We equip quality-control and teaching laboratories, where staff weigh beakers, dishes and trays of solution all day. We need a top-loading bench balance with its own built-in screen.

1. Weigh up to 5.5 kg, vessel included, to 0.1 g. The same mechanism must later serve a 2 kg, 0.01 g model.
2. A tray of 140 x 175 mm must stand wholly on the flat of the pan. The full load may stand halfway from the middle to a corner and must still be weighed.
3. The balance must check and correct its own sensitivity; users won't handle test weights.
4. It must also weigh samples hung beneath it through a hole in the bench, up to the full load.
5. A hand leaning on the pan with 200 N, anywhere, or a knock or pull from the side, must not damage it.
6. Bench space, without plugs: 255 mm wide, 435 mm deep, 110 mm high. One person carries it, so at most 5.5 kg.
7. Benches are up to 5 mm per metre out of level. Users correct this without tools.
8. Rooms are at 10 to 30 °C. Water and 70% ethanol get spilled. Everything around the pan must lift off without tools for wiping.
9. Gloves are often wet, so taring must also work without touch.
10. It runs from our 12 V, 1.5 A adapter with a 5.5 x 2.1 mm barrel plug. It needs a nine-pin serial port, an RJ45 network port, two USB-A ports and one USB-C port.
11. We need 4,000 a year. We are an instrument maker and assemble by hand. Our toolmakers allow one side slide per mould or die.

**Design reasoning**

**What 0.1 g in 5.5 kg asks for**

I size the load path for 6.2 kg, or 61 N. One part in 55,000 now, and one in 200,000 for the finer model, settles the measuring principle.

| Option | At 5.5 kg (54 N) | Result |
|---|---|---|
| Strain-gauge beam | creep of about 0.02% is 1.1 g | eleven steps of error |
| Coil directly under the pan, 16.8 N/A, 64 ohms | 3.2 A and 660 W | beyond the adapter |
| Same coil behind a lever | 63 mA and 0.25 W | chosen |

The lever's arms are 72 and 1.4 mm, a ratio of 51. The coil has 56 m of wire in a field I estimate at 0.3 T, hence 16.8 N/A. A slit of 0.4 mm in the lever's tip lets light onto a split photodiode, and the controller drives the coil until the slit is back at zero. A probe in the magnet corrects for temperature.

The lever hangs on two beryllium copper strips, 0.15 mm thick and 4 mm wide at the waist. A third strip couples it to the hanger, the part that carries the pan. At 61 N this one sees 61 / (4 x 0.15) = 102 MPa.

**Loads that stand off centre**

Two parallel guide arms, 41 mm apart, let the hanger move only vertically. With 61 N at 50 mm behind the middle, they push and pull with 61 x (50 + 15.6) / 41 = 98 N. They must be parallel to within hundredths of a millimetre, so the upper arm lies on two bending tongues of the frame. A fine screw sets each tongue.

**A lean on the pan**

At the lever's stops the hanger has moved only 0.007 mm. Fixed stops under a rigidly mounted pan can't work to that, because an off-centre load alone tilts the pan support by about a millimetre at its corners. So the pan's bolt is held up in the hanger by a spring: 13.5 N/mm x 6 mm = 81 N, against 61 N plus about 5 N of pan and support. More load pushes the bolt down until four screws in the support land on the housing. Their gaps are 1.2 mm in front and 1.4 mm behind. A cross pin in a V-notch brings the bolt back straight.

Two 4 mm pins in the frame stand in the hanger with 0.1 mm clear all round, and catch it in a knock from left or right or a pull upward.

**A test weight that lands by itself**

| Option | Why it wins or loses |
|---|---|
| 10 g on the lever's long arm | relies on the 1.4 mm arm: 1 µm of change is 0.07%, or 0.36 g in 500 g |
| 1 kg on the hanger | needs about 52 N mm from the motor, which has 34 |
| 500 g on the hanger | chosen; about 30 N mm |

A cam with 1 mm throw lowers a fork. The fork's arm is 45 mm to the weight and 20 mm to the cam, so it falls about 4.3 mm. The weight lands in its seat after 2.2 mm and the fork drops clear. Weight and leaf spring load the cam with 6.6 x 45 / 20 = 15 N, hence 15 N mm plus friction. That may take 34 - 15 = 19 N mm at most: to be measured on the greased cam, and if it's more, the motor must be stronger.

**Keeping spills out, and the screen low**

The deck has no screw holes; four screws come from below. Round the bolt, a collar rises 7 mm above the deck. The support's skirt overlaps it by 2.5 mm with 2 mm of air between, so nothing touches the weighing parts. Pan, support, surround and shield plate lift off.

A 100 mm tall screen module standing on the 73.5 mm deck would reach 173.5 mm. I put it in front instead, tilted 20 degrees, in a terminal screwed to the base. Two infrared windows beside the screen see a hand, for taring without touch.

Two front wheels and one fixed rear foot make a tripod, which can't rock. Four tip guards stand 3 mm off the bench. A round level is glued to the deck in front of the pan. On a bench 5 mm per metre out, which is 17 arc minutes, its bubble moves 17 / 30 x 2 = 1.1 mm. Its window is glass, as ethanol can craze acrylic.

**Pieces, materials and processes**

At 4,000 a year, dies and moulds are worth making.

| Pieces | Material | Process and what it asks |
|---|---|---|
| Base, top housing, pan support, lever | aluminium A380 | die-cast; seats milled on all but the top housing; draft |
| Shells, surround, wheels | ABS | moulded; even walls |
| Cam; light bar | acetal; polycarbonate | moulded |
| Frame, hanger | aluminium 6061-T6 | extruded, sawn, milled; one section through the width |
| Guide arms, flexures | beryllium copper | stamped from hard strip |
| Pan | stainless 304 | drawn; inside corners of four thicknesses |
| Shield, motor bracket, fork, seat, stop, cell cover | stainless 304 | laser-cut and bent |
| Bolt; test weight | stainless 17-4PH, age-hardened; 316 | turned |
| Pot and pole plate; former | free-cutting steel; aluminium 6061-T6 | turned |
| Magnet | samarium cobalt | pressed, sintered, ground |
| Pan pads | conductive EPDM | pressed |

An ABS base would give some thirty times more under the cell than aluminium with the same walls. The base's one slide forms the rear ports, so the terminal's holes in its front wall are drilled.

Bought: the 7 inch touch display, geared stepper motor, slotted optical sensor, temperature probe, port sockets, round level, pins, screws, feet and clips.

**Building it without bending a flexure**

1. Press the catch pins into the bare frame. Bond magnet and pole plate into the pot and set it in the frame.
2. Centre the coil with shims, screw the lever to it and fit the pivot strips. Pull the shims and slide in the magnet covers.
3. Fit stop, sensor board and cell cover.
4. Hold the hanger on sleeves over the catch pins while the guide arms and coupling are clamped.
5. Fit spring, greased bolt, cross pin, hook and weight seat by hand, without a press. Pull the sleeves.
6. Screw main board, weight drive and cell into the base. Add weight and leaf, then the terminal.
7. Set sensor and trim screws, then close the housing. Fit feet, shield, surround and support.
8. Set the overload screws and put on the pan. Level the pan with a machinist's level and glue on the round level with its bubble in the middle. Then calibrate over temperature.

**Check against the brief**

| Need | Verdict |
|---|---|
| 1. 5.5 kg, 0.1 g; finer model | load path sized for 61 N; both resolutions to be tested |
| 2. Tray; load halfway to a corner | tray met: flat at least 159 mm wide, and 191 mm long at the tray's sides. Off-centre load to be tested; I estimate it uses 0.8 of 1.2 mm in front and 1.05 of 1.4 mm behind |
| 3. Own correction | to be tested |
| 4. Weighing below | met for strength: 61 N, about 170 MPa at the hook's thread, where even quarter-hard 301 yields at about 515 MPa; accuracy to be tested |
| 5. 200 N lean, knocks | lean to be tested: the bolt's stem sees about 500 MPa against a yield of 1,000 MPa, a factor of 2 before the notch at its shoulder; knocks to be tested |
| 6. Size, mass | met: 229 x 391 x 96 mm, 99 mm high with the front raised 3.5 mm, of 255 x 435 x 110 mm; 4.9 of 5.5 kg |
| 7. Levelling | met: 1.3 mm needed at a wheel; the front can sink 2 mm or rise 3.5 mm on full thread, and the round level shows when to stop |
| 8. Temperature, spills | lift-off parts met; drift, leaks at collar, seam and ports, and ABS under repeated ethanol, to be tested |
| 9. Taring without touch | to be tested; the infrared emitters and detectors aren't in the model yet |
| 10. Supply, ports | all six sockets stand on the main board, behind their openings in the rear wall; 7 W is 0.6 of 1.5 A, to be tested with USB devices drawing power, which must be held below the 11 W left |
| 11. One slide per tool | met: one each for the base's ports, the upper shell's light bar and the lower shell's rear holes; none elsewhere |

Weak spots, all still open:

- **Bolt stem.** I estimate that a lean at the pan's edge lands the screws only at up to 160 N. The 6 mm stem then sees about 500 MPa, near the yield of cold-drawn stainless 303. So the bolt is turned from 17-4PH stainless, age-hardened to a yield of at least 1,000 MPa, twice that stress. The sharp corner at the stem's shoulder raises the stress further; it needs a 0.5 mm radius, which isn't in the model yet. This is the first thing to test: before release the bolt must stand a 200 N lean at the pan's edge. This steel is magnetic, so the pull of the cell's magnet on it has to be checked.
- **Grease.** The bolt would stick under an off-centre load if it ran dry. Unless the grease proves to last, the hanger needs dry-running bushes.
- **Test weight.** 500 g is a quarter of the finer model's range but only 9% of 5.5 kg, so its error grows elevenfold at full load. To keep 0.1 g there it must repeat within 0.1 / 11 = 0.009 g; if it can't, weight and motor must grow.
- **Motor.** It has only about 4 N mm in hand, so the cam's rim must stay greased.

design.py (build123d, millimetres) builds the pieces and their assembly, and ends with product, the parts list, where each made piece names the folder of its shop programs. Its other words: bodies: what moves as one, the first standing still; joins: how the copies of a body hold; joints: a tree, each at 0 in the pose drawn; after: joints that move first; holds_by: the pair that keeps a setting, or hand, or load; lifts_off: kept on by its weight, or free to be pulled out; loose: taken away before the rest moves; lifted: off the floor for this move; stops: copies that meet at the end of a range; loops: pins that close a linkage; followers: pushed along until they touch; springs: their two ends; cables: drawn only; order: each copy with the way it comes from, and how far; show: about six seconds of the product at work; comes_out: pulls right out; along: threaded on before the wire is fixed; flexes: a piece that bends as the hinge; bends: pressed aside as the other moves; in_place: wound, tied or threaded where it sits; carries: the load of its use; yearly: how many are made in a year; spec: the ratings, loads, sizes and flows of such a product. Part 1 of 2:

FILE: design.py
"""Top-loading precision balance with an electromagnetic force restoration cell and a built-in calibration weight."""
from functools import cache
from math import atan, degrees, radians, sqrt, tan

from build123d import *


# Housing. Its origin, and the cell's, lies on the bench under the middle of the pan.
WALL, DRAFT = 4, 3.5
BOTTOM, SEAM, DECK = 11, 42, 73.5
FLOOR = BOTTOM + WALL
FRONT, REAR = -139, 138
FRONT_HALF, REAR_HALF = 100.5, 90
CORNER, WAIST, HIP, HIP_ROUND = (114.7, -116), (107.5, -3), (113, 104), (106, 126)
FALL_FROM, FALL = 112, 5
LIP, LIP_H, LIP_PLAY = 2, 2, 0.5  # register between the castings
TOWERS = [(x, y) for y in (-60, 60) for x in (-74, 74)]  # housing screws, from below so that the deck is closed
COLLAR_BORE, COLLAR_TOP = 22, 80.5  # labyrinth
STOP_D, STOP_TOP = 9, 78  # overload stops
HATCH_D, HATCH_Y, HATCH_Z, NAIL_D, NAIL_DEPTH = 20, 4.5, FLOOR - 3, 14, 2.2  # weigh-below opening, with a notch for a fingernail
DOCK_X, DOCK_Z = 68, 32  # screws that hold the terminal to the base
DUCT_X, DUCT_Z, DUCT_D = -50, 27, 14  # terminal cable
CLIP_X, CLIP_Y, CLIP_Z = 52, -15, FLOOR + 4.5  # clips that keep the cables off the cell
DOCK_HOLES = [(-DOCK_X, DOCK_Z, 5.2), (DOCK_X, DOCK_Z, 5.2), (DUCT_X, DUCT_Z, DUCT_D + 5)]
# Windows (x, width, height) for a 5.5 x 2.1 barrel, DE-9, USB-C, two USB-A and RJ45
PORTS = {"power": (-70, 11, 12), "serial": (-42, 32, 13.5), "usb c": (-13, 13, 5.5), "usb a1": (8, 16, 8.5), "usb a2": (30, 16, 8.5), "network": (58, 17.5, 14.5)}
# Their sockets: width, height, depth, reach past the main board's edge; then the mouth's width, height, corner and middle
SOCKETS = {"power": (9, 11, 14.4, 4, 6.3, 6.3, 3.1, 6.4), "usb c": (9, 3.3, 9, 1, 8.4, 2.6, 1.2, 1.65),
           "usb a": (14.5, 7, 14, 4, 12.5, 5.1, 0.3, 3.5), "network": (16, 13.5, 21.3, 4, 11.8, 8, 0.3, 6.5)}

# Feet
WHEEL_X, WHEEL_Y, WHEEL_D, WHEEL_H, WHEEL_RIBS = 93, -116, 40, 9, 54
WHEELS = [(-WHEEL_X, WHEEL_Y), (WHEEL_X, WHEEL_Y)]
STUD_D, STUD_L, STUD_Z, STUD_PITCH, STUD_BOSS = 6, 20, 6.5, 1, 12
REAR_FOOT_Y, TIP_GUARD_H = 122, 8
TIP_GUARDS = [(s * x, y) for x, y in ((88, 112), (60, -190)) for s in (-1, 1)]  # under base and terminal, clear of the bench
LEVEL_X, LEVEL_Y, LEVEL_D, LEVEL_H = 75, -127, 14, 8  # round level, on the strip of deck in front of the surround

# Pan and what surrounds it
PAN_TOP, PAN_H, PAN_T, PAN_EDGE = 96, 9, 1, 3
PAN_FRONT, PAN_REAR, PAN_DEPTH, PAN_BOW, PAN_CORNER = 178, 165, 201, 2.5, 5
SURROUND_TOP, SURROUND_GAP, SURROUND_RIM, SURROUND_WALL, SURROUND_LIFT, SURROUND_FOOT, SURROUND_APRON = 88, 4.5, 2.5, 2.2, 1, 11.5, 5
SHIELD_T, SHIELD_H, SHIELD_GAP, SHIELD_NOTCH = 1, 12, 4.1, 21
PAD_D, PAD_H, PAD_STEM = 14, 3, 6
PADS = [(s * x, y) for x, y in ((80.3, -90.2), (74.7, 90.2)) for s in (-1, 1)]
STOPS = [(0.9 * x, 0.9 * y) for x, y in PADS]
SUPPORT_TOP, SUPPORT_T, SKIRT_Z, SOCKET_D, KEY_SLOT = PAN_TOP - PAN_T - PAD_H, 3, 78, 16, 5

# Terminal. Its origin is the middle of the face's upper edge, with z square to the glass.
TERMINAL = Location((0, -144, 69), (20, 0, 0))
TERM_REAR, TERM_FRONT, TERM_SIDE, TERM_BOW = 198, 204.5, 111, 5.5
SHELL, SHELL_H, BEZEL = 2.2, 11, 1
GLASS_T, GLASS_GAP, MASK_T = 1.1, 0.45, 0.3
BROW = 7.5  # the light band above the screen is the shell itself, and leaves room for the seal
FACE_BACK = -GLASS_T - MASK_T - SHELL
SCREEN_W, SCREEN_H, SCREEN_Y = 155, 86, -57
MODULE_W, MODULE_H, MODULE_T, MODULE_Y, MODULE_GAP = 165, 100, 3.5, -53.5, 0.4
EYE_X, EYE_Y, EYE_W, EYE_L, DOT_Y, DOT_D = 89, -24, 5.5, 16, -56, 3.5
EYE_PITCH, BAFFLE_T, BAFFLE_H = 9, 1.8, 4.5  # a web keeps the glass's echo of the emitter from the detector
BAR_W, BAR_H, BAR_Z, BAR_DEPTH, BAR_PLAY = 50, 3.6, -6.4, 9, 0.3
PCB, TERM_BOARD_TOP, TERM_BOARD_HOLE = 1.6, -9.5, 2.7
TERM_BOARD_SCREWS = [(s * 90, y) for y in (-8.5, -70) for s in (-1, 1)] + [(-36, -108), (36, -108)]
TERM_PLUGS = {"main": (-72, -24), "display": (-72, -45)}
SHELL_SCREWS = [(s * 89, y) for y in (-43, -86) for s in (-1, 1)]

# Weighing cell
FRAME_W, SLOT_W, SLOT_Z = 56, 14, 42
CELL_SEAT, SHELF, POST_Y, POST_T = 17, 24, -126, 9
CELL_SCREWS = [(-21, -69), (21, -69), (0, -108)]
GUIDE_LOW, GUIDE_HIGH, GUIDE_T, GUIDE_HINGE, GUIDE_WEB, GUIDE_RIB = 22, 63, 0.3, 5, 8, 3.5
GUIDE_X, PIER_Y, CLAMP_Y, CLAMP_W, CLAMP_T = 12, -50, -11, 8, 2
GUIDE_Y, PIER_BACK = (PIER_Y + CLAMP_Y) / 2, PIER_Y - 5
TRIM_X, TRIM_Y, TRIM_FLOOR, TRIM_L, TONGUE_T = 17.5, -59, 47, 20, 6
TRIM_PITCH = 0.25  # corner-load trim: each of its two turns raises one side of the upper guide by 0.04
NECK_Y, NECK_L, NECK_T, NECK_TOP = -46, 10, 1.8, 62.3
STRIP_T, STRIP_W, STRIP_WAIST = 0.15, 8, 4
PIVOT_X, PIVOT_Y, PIVOT_Z, SHORT_ARM = 22, -17, 41, 1.4
NOSE_Y = PIVOT_Y + SHORT_ARM
NOSE_Z, WING_Z, LINK_Z, JAW = 48, 34, 26.2, 8
HANGER_W, HANGER_FRONT, HANGER_BACK, HANGER_WEB, HANGER_PAD, SPRING_Z, NOTCH_Z = 34, -14, 16, 7, 0.5, 32, 54
SHOCK_X, SHOCK_D, SHOCK_L, SHOCK_GAP, SHOCK_DEPTH = 12, 4, 20, 0.1, 12  # two pins of the frame stand free in the hanger and catch it in a pull or a blow
POT_Y, POT_D, POT_BORE, POT_H, POT_FLOOR, POT_SCREW_X, COVER_T = -89, 48, 36, 22, 4, 21, 1.5
PILOT_D, PILOT_H, PILOT_PLAY = 10, 2, 0.05
MAGNET_D, MAGNET_BORE, MAGNET_H, POLE_D, POLE_H, PROBE_D = 27, 4.3, 9, 27, 5, 4
FORMER_Z, FORMER_BORE, FORMER_WALL, FORMER_H, FORMER_LID, HUB_D, HUB_TOP = 35.7, 28.2, 0.8, 9, 1.4, 8, 48.5
COIL_D, COIL_H, COVER_BORE, COVER_SPLIT = 34.8, 6, 26, 0.2
LEAD_X, TAG_Y, TAG_T = -16, PIVOT_Y - 2.5, 0.3
FORMER_HOLES = [(LEAD_X, 1), (9, 2)]  # for the leads, and for a pin that holds it while its screw is tightened
TAGS = [(-PIVOT_X - STRIP_W / 2, WING_Z), (-FRAME_W / 2, NOSE_Z)]  # on lever and frame, either side of the pivot's axis
SENSOR_W, SENSOR_H = 12, 6
BEAM_Z, BEAM_H, VANE_H, VANE_TIP, SLIT_W, SLIT_L = 52.5, 7, 5, -122.5, 0.4, 5
LEVER_PLAY, STOP_T = 0.5, 1
HOOD_T, HOOD_TOP, HOOD_SCREW_Y, HOOD_SCREW_Z = 1, 62, -80, 20.5
BOLT_D, STEM_D, BOLT_PLAY, BOLT_END, SHOULDER_Z = 12, 6, 0.04, 24, 49
SPIGOT_Z, SPIGOT_D, SPIGOT_PLAY, CONE_H = 70, 9, 0.03, 2.5  # the support lies on a flat shoulder, so that it cannot wedge; the cone leads it on
PIN_D, PIN_L, PIN_Z, KEY_L, KEY_Z, PRESS, SLIP = 3, 18, 53.5, 12, 72.5, 0.02, 0.03
OVERLOAD, OVERLOAD_REAR = 1.2, 1.4  # gaps under the overload screws: the cell gives less under a load at the front
SPRING_D, SPRING_WIRE = 10, 1.5
HOOK_WIRE, HOOK_R, HOOK_THREAD, HOOK_DROP, HOOK_ANGLE, HOOK_TIP = 3, 3.5, 5, 4.5, 150, 1.5
CELL_BOARD_W, CELL_BOARD_H, CELL_BOARD_SCREWS = 144, 30, [(-22, 0), (22, 0)]
CELL_BOARD_HOLE = 4  # wide, so that the sensor can be set midway between the lever's stops
CELL_PLUGS = {"main": (-34, 0), "coil": (34, 7), "probe": (34, -7)}
CELL_BOARD = Plane((0, POST_Y - PCB, BEAM_Z), x_dir=(-1, 0, 0), z_dir=(0, 1, 0)).location

# Calibration drive
WEIGHT_Y, WEIGHT_Z, WEIGHT_D, WEIGHT_L, TRUNNION_D, TRUNNION_L, LOBE_L, WEIGHT_DROP = 32, 52.5, 25, 61, 8, 18.5, 31, 2.2
SHEET = 1.5
SEAT_W, SEAT_LOW, SEAT_TOP, SEAT_END, SEAT_SCREW_X, SEAT_SCREW_Z = 40, 24, 43, 47, 8, 36
CAM_Y, CAM_Z, CAM_D, CAM_W, CAM_HUB, THROW = 57, 30, 12, 10, 5.5, 1
FORK_W, FORK_Y, FORK_Z, AXLE_D, AXLE_L = 67.5, 77, CAM_Z + THROW + CAM_D / 2, 4, 86
BRACKET_W, BRACKET_T = 80, 2
BRACKET_SCREWS, POSTS = [(-20, 42), (20, 42)], [(-8, 70), (8, 70)]
CAM_GUARD = (22, CAM_Y)  # keeps the cam on its shaft
DRIVE_SEATS = [*BRACKET_SCREWS, *POSTS, CAM_GUARD]
POST_H, GUARD_H, LEAF_W, LEAF_T = 40, 8, 24, 0.4
LEAF_Z = CELL_SEAT + BRACKET_T + POST_H
LEAF_ROOT, LEAF_CRANK, LEAF_TIP, LEAF_RISE, LEAF_R = 75, 63, 27, WEIGHT_Z + WEIGHT_D / 2 - LEAF_Z, 2
LEAF_STOP = LEAF_Z + LEAF_RISE + LEAF_T + 1  # a rib under the deck keeps the parked weight in its notches
CLIP_T, CLIP_GROOVE = 0.6, 3.2
CLIPS = [FORK_W / 2 + 0.3, BRACKET_W / 2 + 0.3]
MOTOR_OFFSET, MOTOR_EARS, EAR_T, SHAFT_D, SHAFT_FLATS, FLATS_FROM = 8, 35, 0.8, 5, 3, 4

# Main board
MAIN_W, MAIN_D, MAIN_Y, MAIN_Z, MAIN_HOLE = 172, 48, 108, 19, 3.2
MAIN_SCREWS = [(-81.5, -19.5), (81.5, -19.5), (-81.5, 17), (81.5, 17), (-13, 2)]
MAIN_PLUGS = {"terminal": (-48, -19.5), "cell": (-28, -19.5), "motor": (39, -15)}
SOCKET_PEGS = [(PORTS[name][0] + s * x, y) for name, x, y in (("serial", 12.5, 14.9), ("network", 5.7, 16.9)) for s in (-1, 1)]

UP = (Align.CENTER, Align.CENTER, Align.MIN)
DOWN = (Align.CENTER, Align.CENTER, Align.MAX)
SIDES = (-1, 1)
RIGHT, LEFT, REARWARD, FORWARD, UPWARD, DOWNWARD = (1, 0, 0), (-1, 0, 0), (0, 1, 0), (0, -1, 0), (0, 0, 1), (0, 0, -1)


def lean(height, angle=DRAFT):
    return height * tan(radians(angle))


DOCK = Plane((0, FRONT, SEAM), x_dir=(1, 0, 0), z_dir=(0, -1, -lean(1)))  # the base's front wall


def on_dock(x, z):
    return DOCK.location * Pos(x, z - SEAM)


def facing(x, y, z, way):
    """A place whose z points along way."""
    return Plane((x, y, z), z_dir=way).location


def turned(*points):
    """A solid of revolution about z, from (radius, z) points."""
    with BuildPart() as part:
        with BuildSketch(Plane.XZ):
            Polygon(*points, align=None)
        revolve(axis=Axis.Z)
    return part.part


def bosses(places, d, tip, root, draft=2):
    """Drafted round bosses or cores, d across at z = tip and widening toward z = root."""
    cone = turned((0, tip), (d / 2, tip), (d / 2 + lean(abs(root - tip), draft), root), (0, root))
    return [Pos(x, y) * cone for x, y in places]


def roots(part, z):
    """The edges where ribs and bosses stand on the largest level face at z."""
    floor = max(part.faces().filter_by_position(Axis.Z, z - 0.01, z + 0.01), key=lambda f: f.area)
    return [edge for wire in floor.inner_wires() for edge in wire.edges()]


def drilled(places, d, depth):
    """Blind holes down each place's z, with the drill's point."""
    hole = turned((0, 0), (d / 2, 0), (d / 2, -depth), (0, -depth - 0.3 * d))
    return [place * hole for place in places]


def lofted(*levels):
    """A ruled solid through (z, outline) levels."""
    return Solid.make_loft([(Pos(0, 0, z) * outline).face().outer_wire() for z, outline in levels], ruled=True)


def trapezoid(front, rear, y_front, y_rear, bow_front, bow_rear, corner):
    """An outline with straight sides and bowed ends."""
    with BuildSketch() as outline:
        with BuildLine():
            a, b, c, d = (-front / 2, y_front), (front / 2, y_front), (rear / 2, y_rear), (-rear / 2, y_rear)
            ThreePointArc(a, (0, y_front - bow_front), b)
            Line(b, c)
            ThreePointArc(c, (0, y_rear + bow_rear), d) if bow_rear else Line(c, d)
            Line(d, a)
        make_face()
        fillet(outline.vertices(), corner)
    return outline.sketch


def channel(width, height, t, radius=None):
    """The section of sheet bent to a U, standing on the origin."""
    radius = radius or t
    with BuildSketch() as section:
        with Locations((0, height)):
            RectangleRounded(width, 2 * height, radius + t)
            RectangleRounded(width - 2 * t, 2 * (height - t), radius, mode=Mode.SUBTRACT)
        Rectangle(2 * width, 2 * height, mode=Mode.INTERSECT)
    return section.sketch


# ---- Housing

@cache
def housing_plan(inset):
    with BuildSketch() as plan:
        with BuildLine():
            Line((FRONT_HALF, FRONT), CORNER)
            ThreePointArc(CORNER, WAIST, HIP)
            ThreePointArc(HIP, HIP_ROUND, (REAR_HALF, REAR))
            mirror(about=Plane.YZ)
            Line((-FRONT_HALF, FRONT), (FRONT_HALF, FRONT))
            Line((-REAR_HALF, REAR), (REAR_HALF, REAR))
        make_face()
        if inset:
            offset(amount=-inset, kind=Kind.INTERSECTION)
        fillet(plan.vertices().sort_by(Axis.Y)[:4], 3)
        fillet(plan.vertices().sort_by(Axis.Y)[-4:], 20 - inset)
    return plan.sketch


def from_seam(inset, height):
    """The plan drawn up or down from the seam, with the housing's draft."""
    with BuildPart() as part:
        with BuildSketch(Plane(Pos(0, 0, SEAM) * Rot(Y=180 * (height < 0)))):
            add(housing_plan(inset))
        extrude(amount=abs(height), taper=DRAFT)
    return part.part


@cache
def housing_body(end, inset=0):
    """The solid form of a housing half from the seam to z = end; with an inset, the room inside it."""
    z = end - inset if end > SEAM else end + inset
    with BuildPart() as body:
        add(from_seam(inset, z - SEAM))
        if end > SEAM:
            with BuildSketch(Plane.YZ):  # the deck falls toward the rear
                with BuildLine():
                    fall = TangentArc((FALL_FROM, z), (REAR, z - FALL), tangent=(1, 0))
                    Polyline(fall @ 1, (REAR, z + 1), (FALL_FROM, z + 1), fall @ 0)
                make_face()
            extrude(amount=REAR, both=True, mode=Mode.SUBTRACT)
        fillet([e for e in body.edges() if all(abs(v.Z - SEAM) > 1 for v in e.vertices()) and abs(e.center().Y - FALL_FROM) > 0.01], 1.2)
    return body.part


def port_cores():
    """The windows in the rear wall, drafted toward the outside."""
    with BuildPart() as cores:
        for x, width, height in PORTS.values():
            with BuildSketch(Plane.XZ.offset(-REAR)):
                with Locations((x, MAIN_Z + PCB + height / 2 - 1)):
                    RectangleRounded(width + 0.6, height + 2.6, 1.2)
            extrude(amount=WALL + 3, taper=3)
    return cores.part


def tower_cores():
    return bosses(TOWERS, 8.5, SEAM - WALL, BOTTOM)


def nail_notch():
    return bosses([((HATCH_D + NAIL_D) / 2 - 1, HATCH_Y)], NAIL_D, BOTTOM + NAIL_DEPTH, BOTTOM, 10)


@cache
def base_casting(stock=0):
    room = housing_body(BOTTOM, WALL)
    with BuildPart() as inside:
        with BuildSketch(Plane.XY.offset(FLOOR - 1)):  # a rib on each side of the cell
            with Locations((0, -52)), GridLocations(72, 0, 2, 1):
                SlotOverall(152, 3.5, rotation=90)
        extrude(amount=9, taper=3)
        add(bosses(CELL_SCREWS, 10, CELL_SEAT + stock, FLOOR - 1, 5))
        add(bosses(DRIVE_SEATS, 7, CELL_SEAT + stock, FLOOR - 1, 5))
        add(bosses([(x, MAIN_Y + y) for x, y in MAIN_SCREWS], 6, MAIN_Z, FLOOR - 1, 5))
        add(bosses(WHEELS, 12, BOTTOM + STUD_BOSS, FLOOR - 1, 3))
        add(bosses([(s * DOCK_X, FRONT + 5) for s in SIDES], 9, DOCK_Z + 4.5, FLOOR - 1))
        add(bosses(TOWERS, 13.5, SEAM, FLOOR - 1))
    with BuildPart() as base:
        add(housing_body(BOTTOM))
        add(from_seam(WALL - LIP, LIP_H) - Pos(0, 0, LIP_H) * from_seam(WALL - 0.3, -LIP_H))
        add(room - inside.part, mode=Mode.SUBTRACT)
        fillet(roots(base, FLOOR), 1)
        add(tower_cores(), mode=Mode.SUBTRACT)
        add(bosses([(0, HATCH_Y)], HATCH_D, HATCH_Z, FLOOR, 3) + bosses([(0, HATCH_Y)], HATCH_D + 8, HATCH_Z, BOTTOM, 10), mode=Mode.SUBTRACT)
        add(nail_notch(), mode=Mode.SUBTRACT)
        add(bosses(WHEELS, 3.6, BOTTOM, BOTTOM + STUD_BOSS), mode=Mode.SUBTRACT)
        add(port_cores(), mode=Mode.SUBTRACT)
    return base.part


def make_base():
    with BuildPart() as base:
        add(base_casting())
        for d, places in [(4.5, CELL_SCREWS), (5, TOWERS), (STUD_D, WHEELS), (3, DRIVE_SEATS + [(x, MAIN_Y + y) for x, y in MAIN_SCREWS])]:
            with Locations(*places):
                Hole(d / 2)
        for x, z, d in [(-DOCK_X, DOCK_Z, 4), (DOCK_X, DOCK_Z, 4), (DUCT_X, DUCT_Z, DUCT_D)]:
            with Locations(on_dock(x, z)):
                Hole(d / 2, 2.5 * WALL)
    return base.part


@cache
def top_casting():
    with BuildPart() as inside:
        with BuildSketch(Plane.XY.offset(DECK - 1)):
            with Locations((0, WEIGHT_Y)):
                SlotOverall(LEAF_W + 4, 4.5)
        extrude(amount=LEAF_STOP - DECK + 1, taper=5)
        add(bosses(TOWERS, 8, SEAM, DECK, 1.5))
    with BuildPart() as top:
        add(housing_body(DECK))
        add(bosses([(0, 0)], COLLAR_BORE + 5, COLLAR_TOP, DECK - 1, 3))
        add(bosses(STOPS, STOP_D, STOP_TOP, DECK - 1, 3))
        add(housing_body(DECK, WALL) - inside.part, mode=Mode.SUBTRACT)
        fillet(roots(top, DECK), 0.5)
        fillet(roots(top, DECK - WALL), 1.5)
        add(from_seam(WALL - LIP - LIP_PLAY, LIP_H + 0.5) - bosses(TOWERS, 20, SEAM, DECK), mode=Mode.SUBTRACT)
        add(bosses([(0, 0)], COLLAR_BORE, DECK - WALL, COLLAR_TOP, 3), mode=Mode.SUBTRACT)
        add(bosses(STOPS, 3.5, STOP_TOP - WALL, DECK - WALL, 5), mode=Mode.SUBTRACT)
        add(bosses(TOWERS, 2.5, SEAM + 7, SEAM, 3), mode=Mode.SUBTRACT)
    return top.part


def make_top_housing():
    with BuildPart() as top:
        add(top_casting())
        add(drilled([facing(x, y, SEAM, DOWNWARD) for x, y in TOWERS], 4, 12), mode=Mode.SUBTRACT)
    return top.part


def make_levelling_wheel():
    r = WHEEL_D / 2
    with BuildPart() as wheel:
        add(turned((0, 0), (7.8, 0), (8, 6.5), (r - 3.2, 6.5), (r - 3, 1), (r, 1), (r - 0.15, WHEEL_H), (0, WHEEL_H)))
        with PolarLocations(r + 0.15, WHEEL_RIBS):
            add(bosses([(0, 0)], 1.4, 0, WHEEL_H, 0.7), mode=Mode.SUBTRACT)
        add(Pos(0, 0, STUD_Z) * Rot(X=180) * make_stud(), mode=Mode.SUBTRACT)
    return wheel.part


# ---- Pan

def pan_plan(side=0, end=None, corner=None, front=0):
    """The pan's outline, grown at the sides and the ends, and further at the front."""
    y = PAN_DEPTH / 2 - PAN_BOW + (side if end is None else end)
    return trapezoid(PAN_FRONT + 2 * side, PAN_REAR + 2 * side, -y - front, y, PAN_BOW, PAN_BOW, corner or PAN_CORNER + side)


def pan_form(inset, depth=PAN_H):
    with BuildPart() as form:
        with BuildSketch(Plane.XY.offset(-depth)):
            add(pan_plan(-inset))
        extrude(amount=depth - inset)
        fillet(form.edges().group_by(Axis.Z)[-1], PAN_EDGE - inset)
    return form.part


def make_pan():
    with BuildPart() as pan:
        add(pan_form(0))
        add(pan_form(PAN_T), mode=Mode.SUBTRACT)
    return pan.part


def make_pan_pad():
    with BuildPart() as pad:
        Cylinder(PAD_D / 2, PAD_H, align=UP)
        fillet(pad.edges().group_by(Axis.Z)[-1], 2)
        Cylinder(PAD_STEM / 2 + 0.25, 4, align=DOWN)
        chamfer(pad.edges().group_by(Axis.Z)[0], 0.6)
    return pad.part


def support_casting(stock=0.5):
    under, roof, end = SUPPORT_TOP - SUPPORT_T, COLLAR_TOP + 2.5, SPIGOT_Z - stock
    with BuildPart() as support:
        for x, y in STOPS:
            with BuildSketch(Plane.XY.offset(under)):  # a rib under each arm, deepest at its root
                SlotCenterPoint((0.58 * x, 0.58 * y), (x, y), 5)
            extrude(amount=SKIRT_Z - under, taper=3)
        add(turned((55, SKIRT_Z), (98, roof), (120, roof), (120, SKIRT_Z)), mode=Mode.SUBTRACT)
        with BuildSketch(Plane.XY.offset(SUPPORT_TOP)):
            Circle(30)
            for pad in PADS:
                SlotCenterPoint((pad[0] / 2, pad[1] / 2), pad, 13)
        extrude(amount=-SUPPORT_T, taper=3)
        add(bosses([(0, 0)], 36, SKIRT_Z, under, 3))  # labyrinth skirt
        add(bosses([(0, 0)], 31, roof, SKIRT_Z, 3), mode=Mode.SUBTRACT)
        with BuildSketch(Plane.XY.offset(roof)) as pockets:
            Circle(15.2)
            Circle(SOCKET_D / 2 + 0.8, mode=Mode.SUBTRACT)
            for pad in PADS:
                SlotCenterPoint((pad[0] / 2, pad[1] / 2), pad, 3.8, mode=Mode.SUBTRACT)
            fillet(pockets.vertices(), 1.2)
        extrude(amount=under - roof, taper=3, mode=Mode.SUBTRACT)
        add(bosses([(0, 0)], SOCKET_D, end, roof))
        add(bosses(STOPS, 8, COLLAR_TOP + 2, under, 3))
        add(bosses(STOPS, 2.5, under - 1, COLLAR_TOP + 2, 3), mode=Mode.SUBTRACT)
        add(bosses([(0, 0)], SPIGOT_D - 2, SUPPORT_TOP, end), mode=Mode.SUBTRACT)
        with BuildSketch(Plane.XY.offset(end)):  # slot for the key pin, on one side only
            Rectangle(SOCKET_D / 2 + 1, PIN_D + 0.6, align=(Align.MIN, Align.CENTER))
        extrude(amount=KEY_SLOT + stock, taper=3, mode=Mode.SUBTRACT)
        add(bosses(PADS, PAD_STEM - 0.2, under, SUPPORT_TOP), mode=Mode.SUBTRACT)
    return support.part


def make_pan_support():
    with BuildPart() as support:
        add(support_casting())
        split(bisect_by=Plane.XY.offset(SPIGOT_Z))
        with Locations(facing(0, 0, SPIGOT_Z, DOWNWARD)):
            CounterSinkHole(SPIGOT_D / 2, SPIGOT_D / 2 + 0.3, counter_sink_angle=90)
        with Locations(*STOPS):
            Hole(2)
    return support.part


def surround_body(inset=0):
    rim = SURROUND_GAP + SURROUND_RIM - inset
    hem = [(DECK + SURROUND_LIFT + z, pan_plan(SURROUND_FOOT - i, SURROUND_FOOT + 0.5 - i, 9 - i, SURROUND_APRON)) for z, i in ((0, inset), (1.5, inset + 0.05))]
    return lofted(*hem, (SURROUND_TOP, pan_plan(rim, rim + 0.5, 5 - inset)))


def make_surround():
    under = SURROUND_TOP - SURROUND_WALL
    with BuildPart() as ribs:  # it stands on eight ribs; those at the sides lie in the shield's notches
        with BuildSketch(Plane.XY.offset(under)):
            with GridLocations((PAN_FRONT + PAN_REAR) / 2 + 13, SHIELD_NOTCH - 2, 2, 2):
                Rectangle(7, 1.4)
            with GridLocations(100, PAN_DEPTH + 13.5, 2, 2):
                Rectangle(1.4, 4)
        extrude(amount=DECK - under, taper=0.7)
    with BuildPart() as surround:
        add(surround_body())
        fillet(surround.edges().group_by(Axis.Z)[-1], 1.2)
        add(surround_body(SURROUND_WALL).split(Plane.XY.offset(under), Keep.BOTTOM) - ribs.part, mode=Mode.SUBTRACT)
        add([rib.split(Plane.XY.offset(DECK + SURROUND_LIFT), Keep.BOTTOM) for rib in ribs.solids()])
        add(lofted((under, pan_plan(SURROUND_GAP, SURROUND_GAP + 0.5, 2.5)), (SURROUND_TOP + 1, pan_plan(SURROUND_GAP + 0.1, SURROUND_GAP + 0.6, 2.6))), mode=Mode.SUBTRACT)
    return surround.part


def make_shield_plate():
    half = PAN_DEPTH / 2 - PAN_BOW
    side = Location(((PAN_FRONT + PAN_REAR) / 4 + SHIELD_GAP, 0), degrees(atan((PAN_FRONT - PAN_REAR) / 4 / half)))
    with BuildPart() as shield:
        with BuildSketch(Plane(side * Plane.XZ.location)):
            with Locations((-PAN_FRONT / 2, 0)):
                add(channel(PAN_FRONT, SHIELD_H, SHIELD_T))
        extrude(amount=half + 2, both=True)
        with Locations(side):
            Box(10, SHIELD_NOTCH, 3 * SHIELD_H, mode=Mode.SUBTRACT)
        Box(PAN_FRONT, 2 * half + 4.5, 3 * SHIELD_H, align=(Align.MIN, Align.CENTER, Align.CENTER), mode=Mode.INTERSECT)
        mirror(about=Plane.YZ)
        Hole(COLLAR_BORE / 2 + 4)
        with Locations(*STOPS):
            Hole(STOP_D / 2 + 1)
    return shield.part


# ---- Terminal

def terminal_plan(inset=0, front=0, rear=0, side=0):
    """The terminal's outline, drawn in all round, and further at the front, the rear and the sides."""
    narrow = 2 * (inset + side)
    return trapezoid(TERM_FRONT - narrow - front * (TERM_FRONT - TERM_REAR) / TERM_SIDE, TERM_REAR - narrow, inset + front - TERM_SIDE, -inset - rear, TERM_BOW, 0, max(2.4 - inset, 0.8))


def upper_room(inset):
    return lofted((-SHELL_H, terminal_plan(inset - 0.2)), (FACE_BACK, terminal_plan(inset - 0.05)))


def face_windows(margin=0):
    with BuildSketch() as windows:
        with Locations((0, SCREEN_Y)):
            RectangleRounded(SCREEN_W + 0.8 + margin, SCREEN_H + 0.8 + margin, 0.5)
        with Locations([(s * EYE_X, EYE_Y) for s in SIDES]):
            SlotOverall(EYE_L + margin, EYE_W + margin, rotation=90)
            Rectangle(EYE_W + margin, BAFFLE_T, mode=Mode.SUBTRACT)
        with Locations([(s * EYE_X, DOT_Y) for s in SIDES]):
            Circle((DOT_D + margin) / 2)
    return windows.sketch


def bar_core():
    with BuildPart() as core:
        with BuildSketch(Plane.XZ.offset(TERM_SIDE)):
            with Locations((0, BAR_Z)):
                RectangleRounded(BAR_W + BAR_PLAY, BAR_H + BAR_PLAY, 0.5)
        extrude(amount=2 * TERM_BOW)
    return core.part


def brow_core(margin=0):
    """Cores the brow out to an even wall."""
    with BuildPart() as core:
        with BuildSketch(Plane.XY.offset(FACE_BACK - margin)):
            with Locations((0, -(BROW + BEZEL + 1) / 2)):
                SlotOverall(MODULE_W + 2 * margin, BROW + BEZEL - 2 * SHELL - 1 + 2 * margin)
        extrude(amount=GLASS_T + MASK_T + 2 * margin, taper=10)
    return core.part


def make_upper_shell():
    with BuildPart() as shell:
        add(lofted((-SHELL_H, terminal_plan(-0.2)), (0, terminal_plan())))
        add(lofted((-GLASS_T - MASK_T, terminal_plan(BEZEL, rear=BROW)), (0, terminal_plan(BEZEL - 0.05, rear=BROW))), mode=Mode.SUBTRACT)
        add(upper_room(SHELL), mode=Mode.SUBTRACT)
        for places, tip, d in (TERM_BOARD_SCREWS, TERM_BOARD_TOP, 2.2), (SHELL_SCREWS, -SHELL_H, 2.9):
            add(bosses(places, 2.1 * d, tip, FACE_BACK, 1))
            add(bosses(places, 0.75 * d, FACE_BACK + 0.5, tip, 0.5), mode=Mode.SUBTRACT)
        fillet(shell.edges().filter_by(Plane.XY).filter_by_position(Axis.Z, FACE_BACK - 0.01, FACE_BACK + 0.01), 0.5)
        extrude(face_windows(1), FACE_BACK, mode=Mode.SUBTRACT)
        with BuildSketch(Plane.XY.offset(FACE_BACK)):
            with Locations([(s * EYE_X, EYE_Y) for s in SIDES]):
                Rectangle(EYE_W + 3, BAFFLE_T)
        extrude(amount=-BAFFLE_H, taper=1)
        add(brow_core(), mode=Mode.SUBTRACT)
        add(bar_core(), mode=Mode.SUBTRACT)
    return shell.part


@cache
def lower_body(inset=0):
    """The wedge under the terminal: its chin recedes, its floor is level, its back lies on the base"""
    land, deep, chin = 1, 50, 35
    shift = inset * tan(radians(45 - chin / 2))
    with BuildPart() as body:
        add(lofted((0, terminal_plan(inset - 0.5, rear=-10)), (shift - SHELL_H - land, terminal_plan(inset - 0.15, rear=-10)),
                   (shift - SHELL_H - land - deep, terminal_plan(inset, deep / tan(radians(chin)), -10, 2))))
        split(bisect_by=Plane.XY.offset(-SHELL_H), keep=Keep.BOTTOM)
        for plane in Plane.XY.offset(BOTTOM), DOCK:
            split(bisect_by=Plane(TERMINAL.inverse() * plane.offset(inset).location))
    return body.part


def shell_wells():
    return bosses(SHELL_SCREWS, 6.4, -SHELL_H - 3, -60, 0.7)


def dock_pins():
    """The cores of the three holes in the lower shell's back."""
    return [facing(*(TERMINAL.inverse() * on_dock(x, z) * Pos(0, 0, SHELL / 2)).position, REARWARD) * bosses([(0, 0)], d, -4, 50, 1)[0] for x, z, d in DOCK_HOLES]


def make_lower_shell():
    with BuildPart() as shell:
        add(lower_body())
        add(lower_body(SHELL) - bosses(SHELL_SCREWS, 10, -SHELL_H, -60, 0.7), mode=Mode.SUBTRACT)
        add(shell_wells(), mode=Mode.SUBTRACT)
        add(bosses(SHELL_SCREWS, 3.4, -SHELL_H, -SHELL_H - 3, 1), mode=Mode.SUBTRACT)
        add(dock_pins(), mode=Mode.SUBTRACT)
    return shell.part


def make_cover_glass():
    with BuildPart() as glass:
        extrude(terminal_plan(BEZEL + GLASS_GAP, rear=BROW), GLASS_T)
    return glass.part


def make_bonding_mask():
    """A closed frame, which carries and seals the glass all round."""
    with BuildPart() as mask:
        with BuildSketch():
            add(terminal_plan(BEZEL + GLASS_GAP, rear=BROW))
            add(face_windows(), mode=Mode.SUBTRACT)
        extrude(amount=MASK_T)
    return mask.part


def make_light_bar():
    back = BAR_DEPTH - TERM_SIDE - TERM_BOW
    with BuildPart() as bar:
        with BuildSketch(Plane.XZ.offset(-back)):
            RectangleRounded(BAR_W, BAR_H, 0.5)
        extrude(amount=BAR_DEPTH + 1)
        extrude(terminal_plan(-0.3), BAR_H, both=True, mode=Mode.INTERSECT)
        split(bisect_by=Plane((0, back, 0.8 - BAR_H / 2), z_dir=(0, -1, -1)))  # turns the light forward
    return bar.part


def make_terminal_board():
    with BuildPart() as board:
        with BuildSketch():
            add(terminal_plan(SHELL + 0.6))
            RectangleRounded(130, 160, 3, mode=Mode.SUBTRACT)
            with Locations([(x * 1.1, y) for x, y in SHELL_SCREWS]):
                SlotOverall(29, 11.5, mode=Mode.SUBTRACT)
            with Locations(*TERM_BOARD_SCREWS):
                Circle(TERM_BOARD_HOLE / 2, mode=Mode.SUBTRACT)
        extrude(amount=PCB)
    return board.part


# ---- Weighing cell

def frame_section(stock=0):
    """The frame's extrusion, in y and z. The upper guide lies on two tongues, which the trim screws bend at their necks."""
    wall, cheek, pier, back = PIVOT_Y - 9, PIVOT_Y + stock, PIER_Y + CLAMP_W / 2, PIER_BACK
    low, high, foot = GUIDE_LOW - stock, GUIDE_HIGH + stock, CELL_SEAT - stock
    tail, tongue, root = back - 8, GUIDE_HIGH - TONGUE_T, NECK_Y + NECK_L
    with BuildSketch() as section:
        Polygon((POST_Y, foot), (back, foot), (back, low), (pier, low), (pier, SHELF), (wall, SHELF), (wall, NOSE_Z - JAW / 2),
                (cheek, NOSE_Z - JAW / 2), (cheek, NOSE_Z + JAW / 2), (root + 7, NOSE_Z + JAW / 2), (root + 7, NECK_TOP), (pier, NECK_TOP), (pier, high),
                (tail, high), (tail, tongue), (NECK_Y, tongue), (NECK_Y, NECK_TOP - NECK_T), (root, NECK_TOP - NECK_T), (root, TRIM_FLOOR), (tail, TRIM_FLOOR),
                (tail, SHELF), (POST_Y + POST_T, SHELF), (POST_Y + POST_T, high), (POST_Y, high), align=None)
        Polygon((back, SHELF + 7), (wall - 7, SHELF + 7), (wall - 7, TRIM_FLOOR - 7), (back, TRIM_FLOOR - 7), align=None, mode=Mode.SUBTRACT)
        fillet(section.vertices().filter_by_position(Axis.Y, tongue + 1, NECK_TOP - 1), 0.8)
    return section.sketch


def make_cell_frame():
    with BuildPart() as frame:
        extrude(Plane.YZ * frame_section(), FRAME_W / 2, both=True)
        with Locations((0, 0, SLOT_Z)):  # room for the lever
            Box(SLOT_W, -3 * POST_Y, GUIDE_HIGH, align=UP, mode=Mode.SUBTRACT)
        for d, places in (4, CELL_SCREWS), (3, [(s * POT_SCREW_X, POT_Y) for s in SIDES]), (PILOT_D, [(0, POT_Y)]):
            with Locations(*places):
                Hole(d / 2)
        for s in SIDES:
            add(drilled([Pos(s * GUIDE_X, PIER_Y, GUIDE_HIGH), Pos(s * GUIDE_X, POST_Y + POST_T / 2, GUIDE_HIGH), facing(s * GUIDE_X, PIER_Y, GUIDE_LOW, DOWNWARD),
                         facing(s * PIVOT_X, PIVOT_Y, NOSE_Z, REARWARD), facing(s * FRAME_W / 2, HOOD_SCREW_Y, HOOD_SCREW_Z, (s, 0, 0))], 3, 9), mode=Mode.SUBTRACT)
        add(drilled([facing(x, POST_Y, BEAM_Z, FORWARD) for x, _ in CELL_BOARD_SCREWS], 3, 9), mode=Mode.SUBTRACT)
        add(drilled([facing(s * SHOCK_X, PIVOT_Y, NOSE_Z, REARWARD) for s in SIDES], SHOCK_D - PRESS, SHOCK_DEPTH), mode=Mode.SUBTRACT)
        with Locations([(s * TRIM_X, TRIM_Y, GUIDE_HIGH) for s in SIDES]):
            Hole(1.5, TONGUE_T)
    return frame.part


def hanger_section(stock=0):
    """The hanger's extrusion, in y and z: a closed box with a web between the guides' pads, and a V-notch for the bolt's cross pin."""
    face, pad, low, high = NOSE_Y + STRIP_T - stock, CLAMP_Y + CLAMP_W / 2, GUIDE_LOW - stock, GUIDE_HIGH + stock
    under, top, front, back = GUIDE_LOW + HANGER_PAD, GUIDE_HIGH - HANGER_PAD, HANGER_FRONT + HANGER_WEB, HANGER_BACK - HANGER_WEB
    notch = PIN_Z + PIN_D / sqrt(2) - NOTCH_Z
    with BuildSketch() as section:
        Polygon((face, low), (pad, low), (pad, under), (HANGER_BACK, under), (HANGER_BACK, top), (pad, top), (pad, high), (NOSE_Y, high), (NOSE_Y, NOTCH_Z),
                (HANGER_FRONT, NOTCH_Z), (HANGER_FRONT, SPRING_Z), (face, SPRING_Z), align=None)
        Polygon((front, SPRING_Z), (back, SPRING_Z), (back, NOTCH_Z), (notch, NOTCH_Z), (0, NOTCH_Z + notch), (-notch, NOTCH_Z), (front, NOTCH_Z), align=None, mode=Mode.SUBTRACT)
    return section.sketch


def make_hanger():
    with BuildPart() as hanger:
        extrude(Plane.YZ * hanger_section(), HANGER_W / 2, both=True)
        with Locations((0, 0, GUIDE_HIGH)):
            Hole(STEM_D / 2)
            Hole(BOLT_D / 2, GUIDE_HIGH - NOTCH_Z)
        add(drilled([facing(s * GUIDE_X, CLAMP_Y, z, way) for s in SIDES for z, way in ((GUIDE_HIGH, UPWARD), (GUIDE_LOW, DOWNWARD))], 3, 9), mode=Mode.SUBTRACT)
        add(drilled([facing(0, NOSE_Y + STRIP_T, LINK_Z, FORWARD), *[facing(s * SEAT_SCREW_X, HANGER_BACK, SEAT_SCREW_Z, REARWARD) for s in SIDES]], 3, 8), mode=Mode.SUBTRACT)
        with Locations(facing(0, HANGER_BACK, NOSE_Z, REARWARD)):  # way in for the coupling's upper screw
            Hole(4)
        with Locations([facing(s * SHOCK_X, HANGER_FRONT, NOSE_Z, FORWARD) for s in SIDES]):
            Hole(SHOCK_D / 2 + SHOCK_GAP, HANGER_WEB)
    return hanger.part


def lever_casting():
    low, high, back = BEAM_Z - BEAM_H / 2, BEAM_Z + BEAM_H / 2, PIVOT_Y - 6
    with BuildPart() as lever:
        with BuildSketch(Plane.YZ):  # web
            Polygon((PIVOT_Y - 1, WING_Z), (PIVOT_Y - 1, NOSE_Z + 3), (PIVOT_Y - 13, high - 0.5), (POT_Y - 22, high - 0.5), (POT_Y - 22, low),
                    (PIER_Y, low), (back - 1, NOSE_Z - JAW / 2), (back + 1, WING_Z), align=None)
        extrude(amount=2, both=True, taper=3)
        for y0, y1, z0, z1, half, draft in [(back, PIVOT_Y + 0.75, WING_Z - JAW / 2, WING_Z + JAW / 2, PIVOT_X + STRIP_W / 2, 1),  # wings
                                            (NOSE_Y - 11, NOSE_Y + 0.5, NOSE_Z - 3.5, NOSE_Z + JAW / 2, 3, 3),  # nose
                                            (POT_Y - 3.5, POT_Y + 3.5, HUB_TOP - 0.5, high + 0.5, 3, 3),  # coil boss
                                            (VANE_TIP, POT_Y - 20, BEAM_Z - VANE_H / 2, BEAM_Z + VANE_H / 2, 0.8, 1)]:  # vane
            with BuildSketch(Plane.YZ):
                Polygon((y0, z0), (y1, z0), (y1, z1), (y0, z1), align=None)
            extrude(amount=half, both=True, taper=draft)
    return lever.part


def make_lever():
    with BuildPart() as lever:
        add(lever_casting())
        for place, width in [(facing(0, PIVOT_Y, WING_Z, REARWARD), FRAME_W), (facing(0, NOSE_Y, NOSE_Z, REARWARD), JAW)]:
            with Locations(place.position):  # milled faces for the flexures
                Box(width, 2, JAW + 1, align=(Align.CENTER, Align.MIN, Align.CENTER), mode=Mode.SUBTRACT)
        with Locations(facing(0, POT_Y, HUB_TOP, DOWNWARD), Pos(0, POT_Y, BEAM_Z + BEAM_H / 2)):
            Cylinder(6, 1, align=UP, mode=Mode.SUBTRACT)
        with Locations((0, POT_Y)):
            Hole(1.6)
        add(drilled([facing(0, NOSE_Y, NOSE_Z, REARWARD), *[facing(s * PIVOT_X, PIVOT_Y, WING_Z, REARWARD) for s in SIDES]], 3, 8), mode=Mode.SUBTRACT)
        with Locations((0, VANE_TIP, BEAM_Z)):
            Box(4, 2 * SLIT_L, SLIT_W, mode=Mode.SUBTRACT)
    return lever.part


def flexure(pitch, free):
    """A waisted strip along y, with a screw hole at each end."""
    with BuildPart() as strip:
        with BuildSketch():
            RectangleRounded(STRIP_W, pitch + STRIP_W, 1)
            with GridLocations(STRIP_W + STRIP_WAIST, 0, 2, 1):
                RectangleRounded(STRIP_W, free, 1.5, mode=Mode.SUBTRACT)
            with GridLocations(0, pitch, 1, 2):
                Circle(1.6, mode=Mode.SUBTRACT)
        extrude(amount=STRIP_T)
    return strip.part


def make_pivot_flexure():
    return flexure(NOSE_Z - WING_Z, NOSE_Z - WING_Z - JAW)


def make_coupling_flexure():
    return flexure(NOSE_Z - LINK_Z, NOSE_Z - LINK_Z - JAW - 2)


def make_guide_arm():
    pitch = CLAMP_Y - PIER_Y
    stiff = pitch - CLAMP_W - 2 * GUIDE_HINGE
    with BuildPart() as guide:
        with BuildSketch():
            RectangleRounded(HANGER_W, pitch + CLAMP_W, 1)
            with GridLocations(0, stiff + GUIDE_HINGE, 1, 2):  # windows leave four webs that bend
                RectangleRounded(HANGER_W - 2 * GUIDE_WEB, GUIDE_HINGE, 2, mode=Mode.SUBTRACT)
            with GridLocations(2 * GUIDE_X, pitch, 2, 2):
                Circle(1.7, mode=Mode.SUBTRACT)
        extrude(amount=GUIDE_T)
        extrude(Plane.XZ * channel(HANGER_W + 3, GUIDE_RIB, GUIDE_T, 2.5 * GUIDE_T), stiff / 2, both=True)  # flanges keep the middle straight
    return guide.part


def make_clamp_bar():
    with BuildPart() as bar:
        with BuildSketch():
            RectangleRounded(HANGER_W, CLAMP_W, 1)
            with GridLocations(2 * GUIDE_X, 0, 2, 1):
                Circle(1.7, mode=Mode.SUBTRACT)
        extrude(amount=CLAMP_T)
    return bar.part


def make_tongue_clamp():
    """One for each tongue, so that they move separately."""
    with BuildPart() as clamp:
        with BuildSketch():
            RectangleRounded((HANGER_W - SLOT_W) / 2, CLAMP_W, 1)
            Circle(1.7, mode=Mode.SUBTRACT)
        extrude(amount=CLAMP_T)
    return clamp.part


def make_magnet_pot():
    with BuildPart() as pot:
        Cylinder(POT_D / 2, POT_H, align=UP)
        Cylinder((PILOT_D - PILOT_PLAY) / 2, PILOT_H, align=DOWN)
        chamfer(pot.edges().group_by(Axis.Z)[0], 0.4)
        with Locations((0, 0, POT_H)):
            Hole(POT_BORE / 2, POT_H - POT_FLOOR)
        Hole(PROBE_D / 2 + 0.05)
        with GridLocations(2 * POT_SCREW_X, 0, 2, 1):
            Hole(1.7)
    return pot.part


def ring(outside, bore, height):
    with BuildPart() as part:
        Cylinder(outside / 2, height, align=UP)
        Hole(bore / 2)
    return part.part


def make_magnet():
    return ring(MAGNET_D, MAGNET_BORE, MAGNET_H)


def make_pole_plate():
    return ring(POLE_D, PROBE_D + 0.1, POLE_H)


def make_magnet_cover():
    """One of two halves, which slide in under the lever once the coil is centred."""
    with BuildPart() as cover:
        add(ring(POT_D, COVER_BORE, COVER_T))
        split(bisect_by=Plane.YZ.offset(COVER_SPLIT / 2))
        with Locations((POT_SCREW_X, 0)):
            Hole(1.7)
    return cover.part


def make_coil_former():
    bore, core, rim, top = FORMER_BORE / 2, FORMER_BORE / 2 + FORMER_WALL, COIL_D / 2, HUB_TOP - FORMER_Z
    with BuildPart() as former:
        add(turned((bore, 0), (rim, 0), (rim, FORMER_WALL), (core, FORMER_WALL), (core, FORMER_WALL + COIL_H), (rim, FORMER_WALL + COIL_H), (rim, FORMER_H),
                   (HUB_D / 2, FORMER_H), (HUB_D / 2, top), (1.5, top), (1.5, FORMER_H - FORMER_LID), (bore, FORMER_H - FORMER_LID)))
        for x, d in FORMER_HOLES:
            with Locations((x, 0, FORMER_H)):
                Hole(d / 2, FORMER_H - COIL_H)
    return former.part


def make_coil():
    return ring(COIL_D, FORMER_BORE + 2 * FORMER_WALL, COIL_H)


def make_lever_stop():
    """Its origin lies on top of the frame's post, between its screws."""
    leg, drop = POST_T / 2 + 2 * STOP_T + 0.5, GUIDE_HIGH - BEAM_Z
    with BuildPart() as stop:
        with BuildSketch(Plane.YZ):
            with Locations(Location((0, STOP_T), 180)):
                add(channel(2 * leg, drop + 6, STOP_T))
            split(bisect_by=Plane.YZ)
        extrude(amount=SLOT_W / 2 - 1, both=True)
        with BuildSketch():
            RectangleRounded(HANGER_W, POST_T, 1)
            with GridLocations(2 * GUIDE_X, 0, 2, 1):
                Circle(1.7, mode=Mode.SUBTRACT)
        extrude(amount=STOP_T)
        with Locations((0, leg, -drop)):
            Box(4, 4, VANE_H + 2 * LEVER_PLAY, mode=Mode.SUBTRACT)
    return stop.part


def make_cell_cover():
    with BuildPart() as cover:
        with BuildSketch(Plane.XZ.offset(-POT_Y)):
            with Locations(Location((0, HOOD_TOP), 180)):
                add(channel(FRAME_W + 2 * HOOD_T, HOOD_TOP - CELL_SEAT, HOOD_T))
        extrude(amount=POT_D / 2, both=True)
        with Locations(facing(0, HOOD_SCREW_Y, HOOD_SCREW_Z, RIGHT)):
            Hole(1.8)
    return cover.part


def bolt_profile():
    r, stem, spigot = (BOLT_D - BOLT_PLAY) / 2, (STEM_D - BOLT_PLAY) / 2, (SPIGOT_D - SPIGOT_PLAY) / 2
    return [(stem - 0.5, BOLT_END), (stem, BOLT_END + 0.5), (stem, SHOULDER_Z), (r - 0.5, SHOULDER_Z), (r, SHOULDER_Z + 0.5),
            (r, SPIGOT_Z), (spigot, SPIGOT_Z), (spigot, SUPPORT_TOP - CONE_H), (spigot - lean(CONE_H, 30), SUPPORT_TOP)]


def make_cone_bolt():
    with BuildPart() as bolt:
        add(turned((0, BOLT_END), *bolt_profile(), (0, SUPPORT_TOP)))
        for z, d in (PIN_Z, PIN_D + SLIP), (KEY_Z, PIN_D - PRESS):
            with Locations(facing(0, 0, z, RIGHT)):
                Hole(d / 2)
        add(drilled([facing(0, 0, BOLT_END, DOWNWARD)], HOOK_WIRE, 8), mode=Mode.SUBTRACT)  # the hook hangs on the overload spring too
    return bolt.part


def make_hook():
    with BuildPart() as hook:
        with BuildLine(Plane.YZ):
            shank = Line((0, HOOK_THREAD), (0, -HOOK_DROP))
            bow = JernArc(shank @ 1, shank % 1, HOOK_R, HOOK_ANGLE)
            PolarLine(bow @ 1, HOOK_TIP, direction=bow % 1)
        with BuildSketch(Plane.XY.offset(HOOK_THREAD)):
            Circle(HOOK_WIRE / 2)
        sweep()
    return hook.part


def plain_board(width, depth, holes, d):
    with BuildPart() as board:
        with BuildSketch():
            RectangleRounded(width, depth, 2)
            with Locations(*holes):
                Circle(d / 2, mode=Mode.SUBTRACT)
        extrude(amount=PCB)
    return board.part


def make_cell_board():
    return plain_board(CELL_BOARD_W, CELL_BOARD_H, CELL_BOARD_SCREWS, CELL_BOARD_HOLE)


def make_main_board():
    return plain_board(MAIN_W, MAIN_D, MAIN_SCREWS + SOCKET_PEGS, MAIN_HOLE)


# ---- Calibration drive

def weight_profile():
    """500 g: a body between the fork's cheeks, whose conical shoulders fall clear of them as the fork drops, and a lobe beyond each trunnion."""
    r, pin, half = WEIGHT_D / 2, TRUNNION_D / 2, WEIGHT_L / 2
    lobe, end = half + TRUNNION_L, half + TRUNNION_L + LOBE_L
    return [(r, half - 0.5), (r - 0.5, half), (pin + 3, half), (pin, half + 1.4), (pin, lobe), (r - 0.5, lobe), (r, lobe + 0.5), (r, end - 0.5), (r - 0.5, end), (0, end)]


def make_calibration_weight():
    end = weight_profile()
    return turned(*[(r, -z) for r, z in reversed(end)], *end)


def vee(z, d):
    """A right-angled notch, in y and z, in which a round of diameter d lies at height z."""
    with BuildSketch() as notch:
        with Locations((WEIGHT_Y, z - d / sqrt(2))):
            Polygon((0, 0), (15, 15), (-15, 15), align=None)
    return Plane.YZ * notch.sketch


def make_weight_seat():
    with BuildPart() as seat:
        with BuildSketch(Plane.XY.offset(SEAT_LOW)):
            with Locations((0, HANGER_BACK)):
                add(channel(SEAT_W, SEAT_END - HANGER_BACK, SHEET))
        extrude(amount=SEAT_TOP - SEAT_LOW)
        extrude(vee(WEIGHT_Z - WEIGHT_DROP, WEIGHT_D), SEAT_W, both=True, mode=Mode.SUBTRACT)
        with Locations([facing(s * SEAT_SCREW_X, HANGER_BACK, SEAT_SCREW_Z, REARWARD) for s in SIDES]):
            Hole(1.7)
    return seat.part

def make_lifting_fork():
    tip, tail, low = WEIGHT_Y - 10, FORK_Y + 6, FORK_Z + 3.7
    with BuildPart() as fork:
        with BuildSketch(Plane.XZ):
            with Locations((0, FORK_Z)):
                add(channel(FORK_W, 25, SHEET))
        extrude(amount=-tail)
        with BuildSketch(Plane.YZ):
            Polygon((tip, low), (CAM_Y - 8, low), (CAM_Y - 8, FORK_Z), (CAM_Y + 7, FORK_Z), (CAM_Y + 7, low), (tail, low), (tail, WEIGHT_Z + 5),
                    (CAM_Y, WEIGHT_Z + 5), (WEIGHT_Y + 10, WEIGHT_Z + 1), (tip, WEIGHT_Z + 1), align=None)
            with Locations((FORK_Y, WEIGHT_Z)):
                Circle(AXLE_D / 2 + 0.1, mode=Mode.SUBTRACT)
        extrude(amount=FORK_W, both=True, mode=Mode.INTERSECT)
        extrude(vee(WEIGHT_Z, TRUNNION_D), FORK_W, both=True, mode=Mode.SUBTRACT)
    return fork.part


EARS = [(CAM_Y + s * MOTOR_EARS / 2, CAM_Z + MOTOR_OFFSET) for s in SIDES]


def make_motor_bracket():
    front, tail, low, high = EARS[0][0] - 6, FORK_Y + 6, EARS[0][1] + 6, WEIGHT_Z + 6
    with BuildPart() as bracket:
        with BuildSketch(Plane.XZ):
            with Locations((0, CELL_SEAT)):
                add(channel(BRACKET_W, high, BRACKET_T))
        extrude(amount=-tail)
        with BuildSketch(Plane.YZ):
            Polygon((front, CELL_SEAT), (tail, CELL_SEAT), (tail, high), (FORK_Y - 6, high), (CAM_Y, low), (front, low), align=None)
            with Locations((FORK_Y, WEIGHT_Z)):
                Circle(AXLE_D / 2 + 0.1, mode=Mode.SUBTRACT)
        extrude(amount=BRACKET_W, both=True, mode=Mode.INTERSECT)
        with BuildSketch(Plane.YZ):
            with Locations((CAM_Y, CAM_Z)):
                Circle(4.75)
            with Locations(*EARS):
                Circle(1.7)
        extrude(amount=BRACKET_W, mode=Mode.SUBTRACT)
        with Locations(*DRIVE_SEATS):
            Hole(1.75)
    return bracket.part


def make_leaf_retainer():
    """Cranked up over the weight, on which it presses."""
    low, high = LEAF_T / 2, LEAF_RISE + LEAF_T / 2
    with BuildPart() as leaf:
        with BuildSketch(Plane.YZ):
            with BuildLine():
                FilletPolyline((LEAF_ROOT, low), (LEAF_CRANK, low), (LEAF_CRANK - LEAF_RISE, high), (LEAF_TIP, high), radius=LEAF_R + LEAF_T / 2)
            trace(line_width=LEAF_T)
        extrude(amount=LEAF_W / 2, both=True)
        with Locations(*POSTS):
            Hole(1.7)
    return leaf.part


def shaft_section():
    with BuildSketch() as section:
        Circle(SHAFT_D / 2)
        Rectangle(SHAFT_D + 1, SHAFT_FLATS, mode=Mode.INTERSECT)
    return section.sketch


def make_cam():
    with BuildPart() as cam:
        add(bosses([(0, -THROW)], CAM_D - 2 * lean(CAM_W, 0.5), 0, CAM_W, 0.5))
        add(bosses([(0, -THROW)], CAM_D - 3.4, CAM_HUB, CAM_W, 1), mode=Mode.SUBTRACT)
        add(bosses([(0, -4)], 2.2, 1.5, CAM_HUB, 1), mode=Mode.SUBTRACT)
        extrude(shaft_section(), CAM_W, taper=0.5, mode=Mode.SUBTRACT)  # its draft grips the shaft
    return cam.part


# ---- Bought parts

@cache
def make_cap_screw(d, length):
    head, key = {3: (5.5, 2.5), 4: (7, 3)}[d]
    with BuildPart() as screw:
        Cylinder(head / 2, d, align=UP)
        Cylinder(d / 2, length, align=DOWN)
        with BuildSketch(Plane.XY.offset(d)):
            RegularPolygon(key / 2, 6, major_radius=False)
        extrude(amount=-0.55 * d, mode=Mode.SUBTRACT)
    return screw.part


@cache
def make_tapping_screw(d, length):
    return turned((0, -length), (0.1 * d, -length), (d / 2, 0.8 * d - length), (d / 2, 0), (0.95 * d, 0), (0.95 * d, d / 2), (0.63 * d, 0.83 * d), (0, 0.83 * d))


def make_stud():
    with BuildPart() as stud:
        with BuildSketch():
            RegularPolygon(5, 6, major_radius=False)
        extrude(amount=4)
        Cylinder(STUD_D / 2, STUD_L, align=DOWN)
    return stud.part
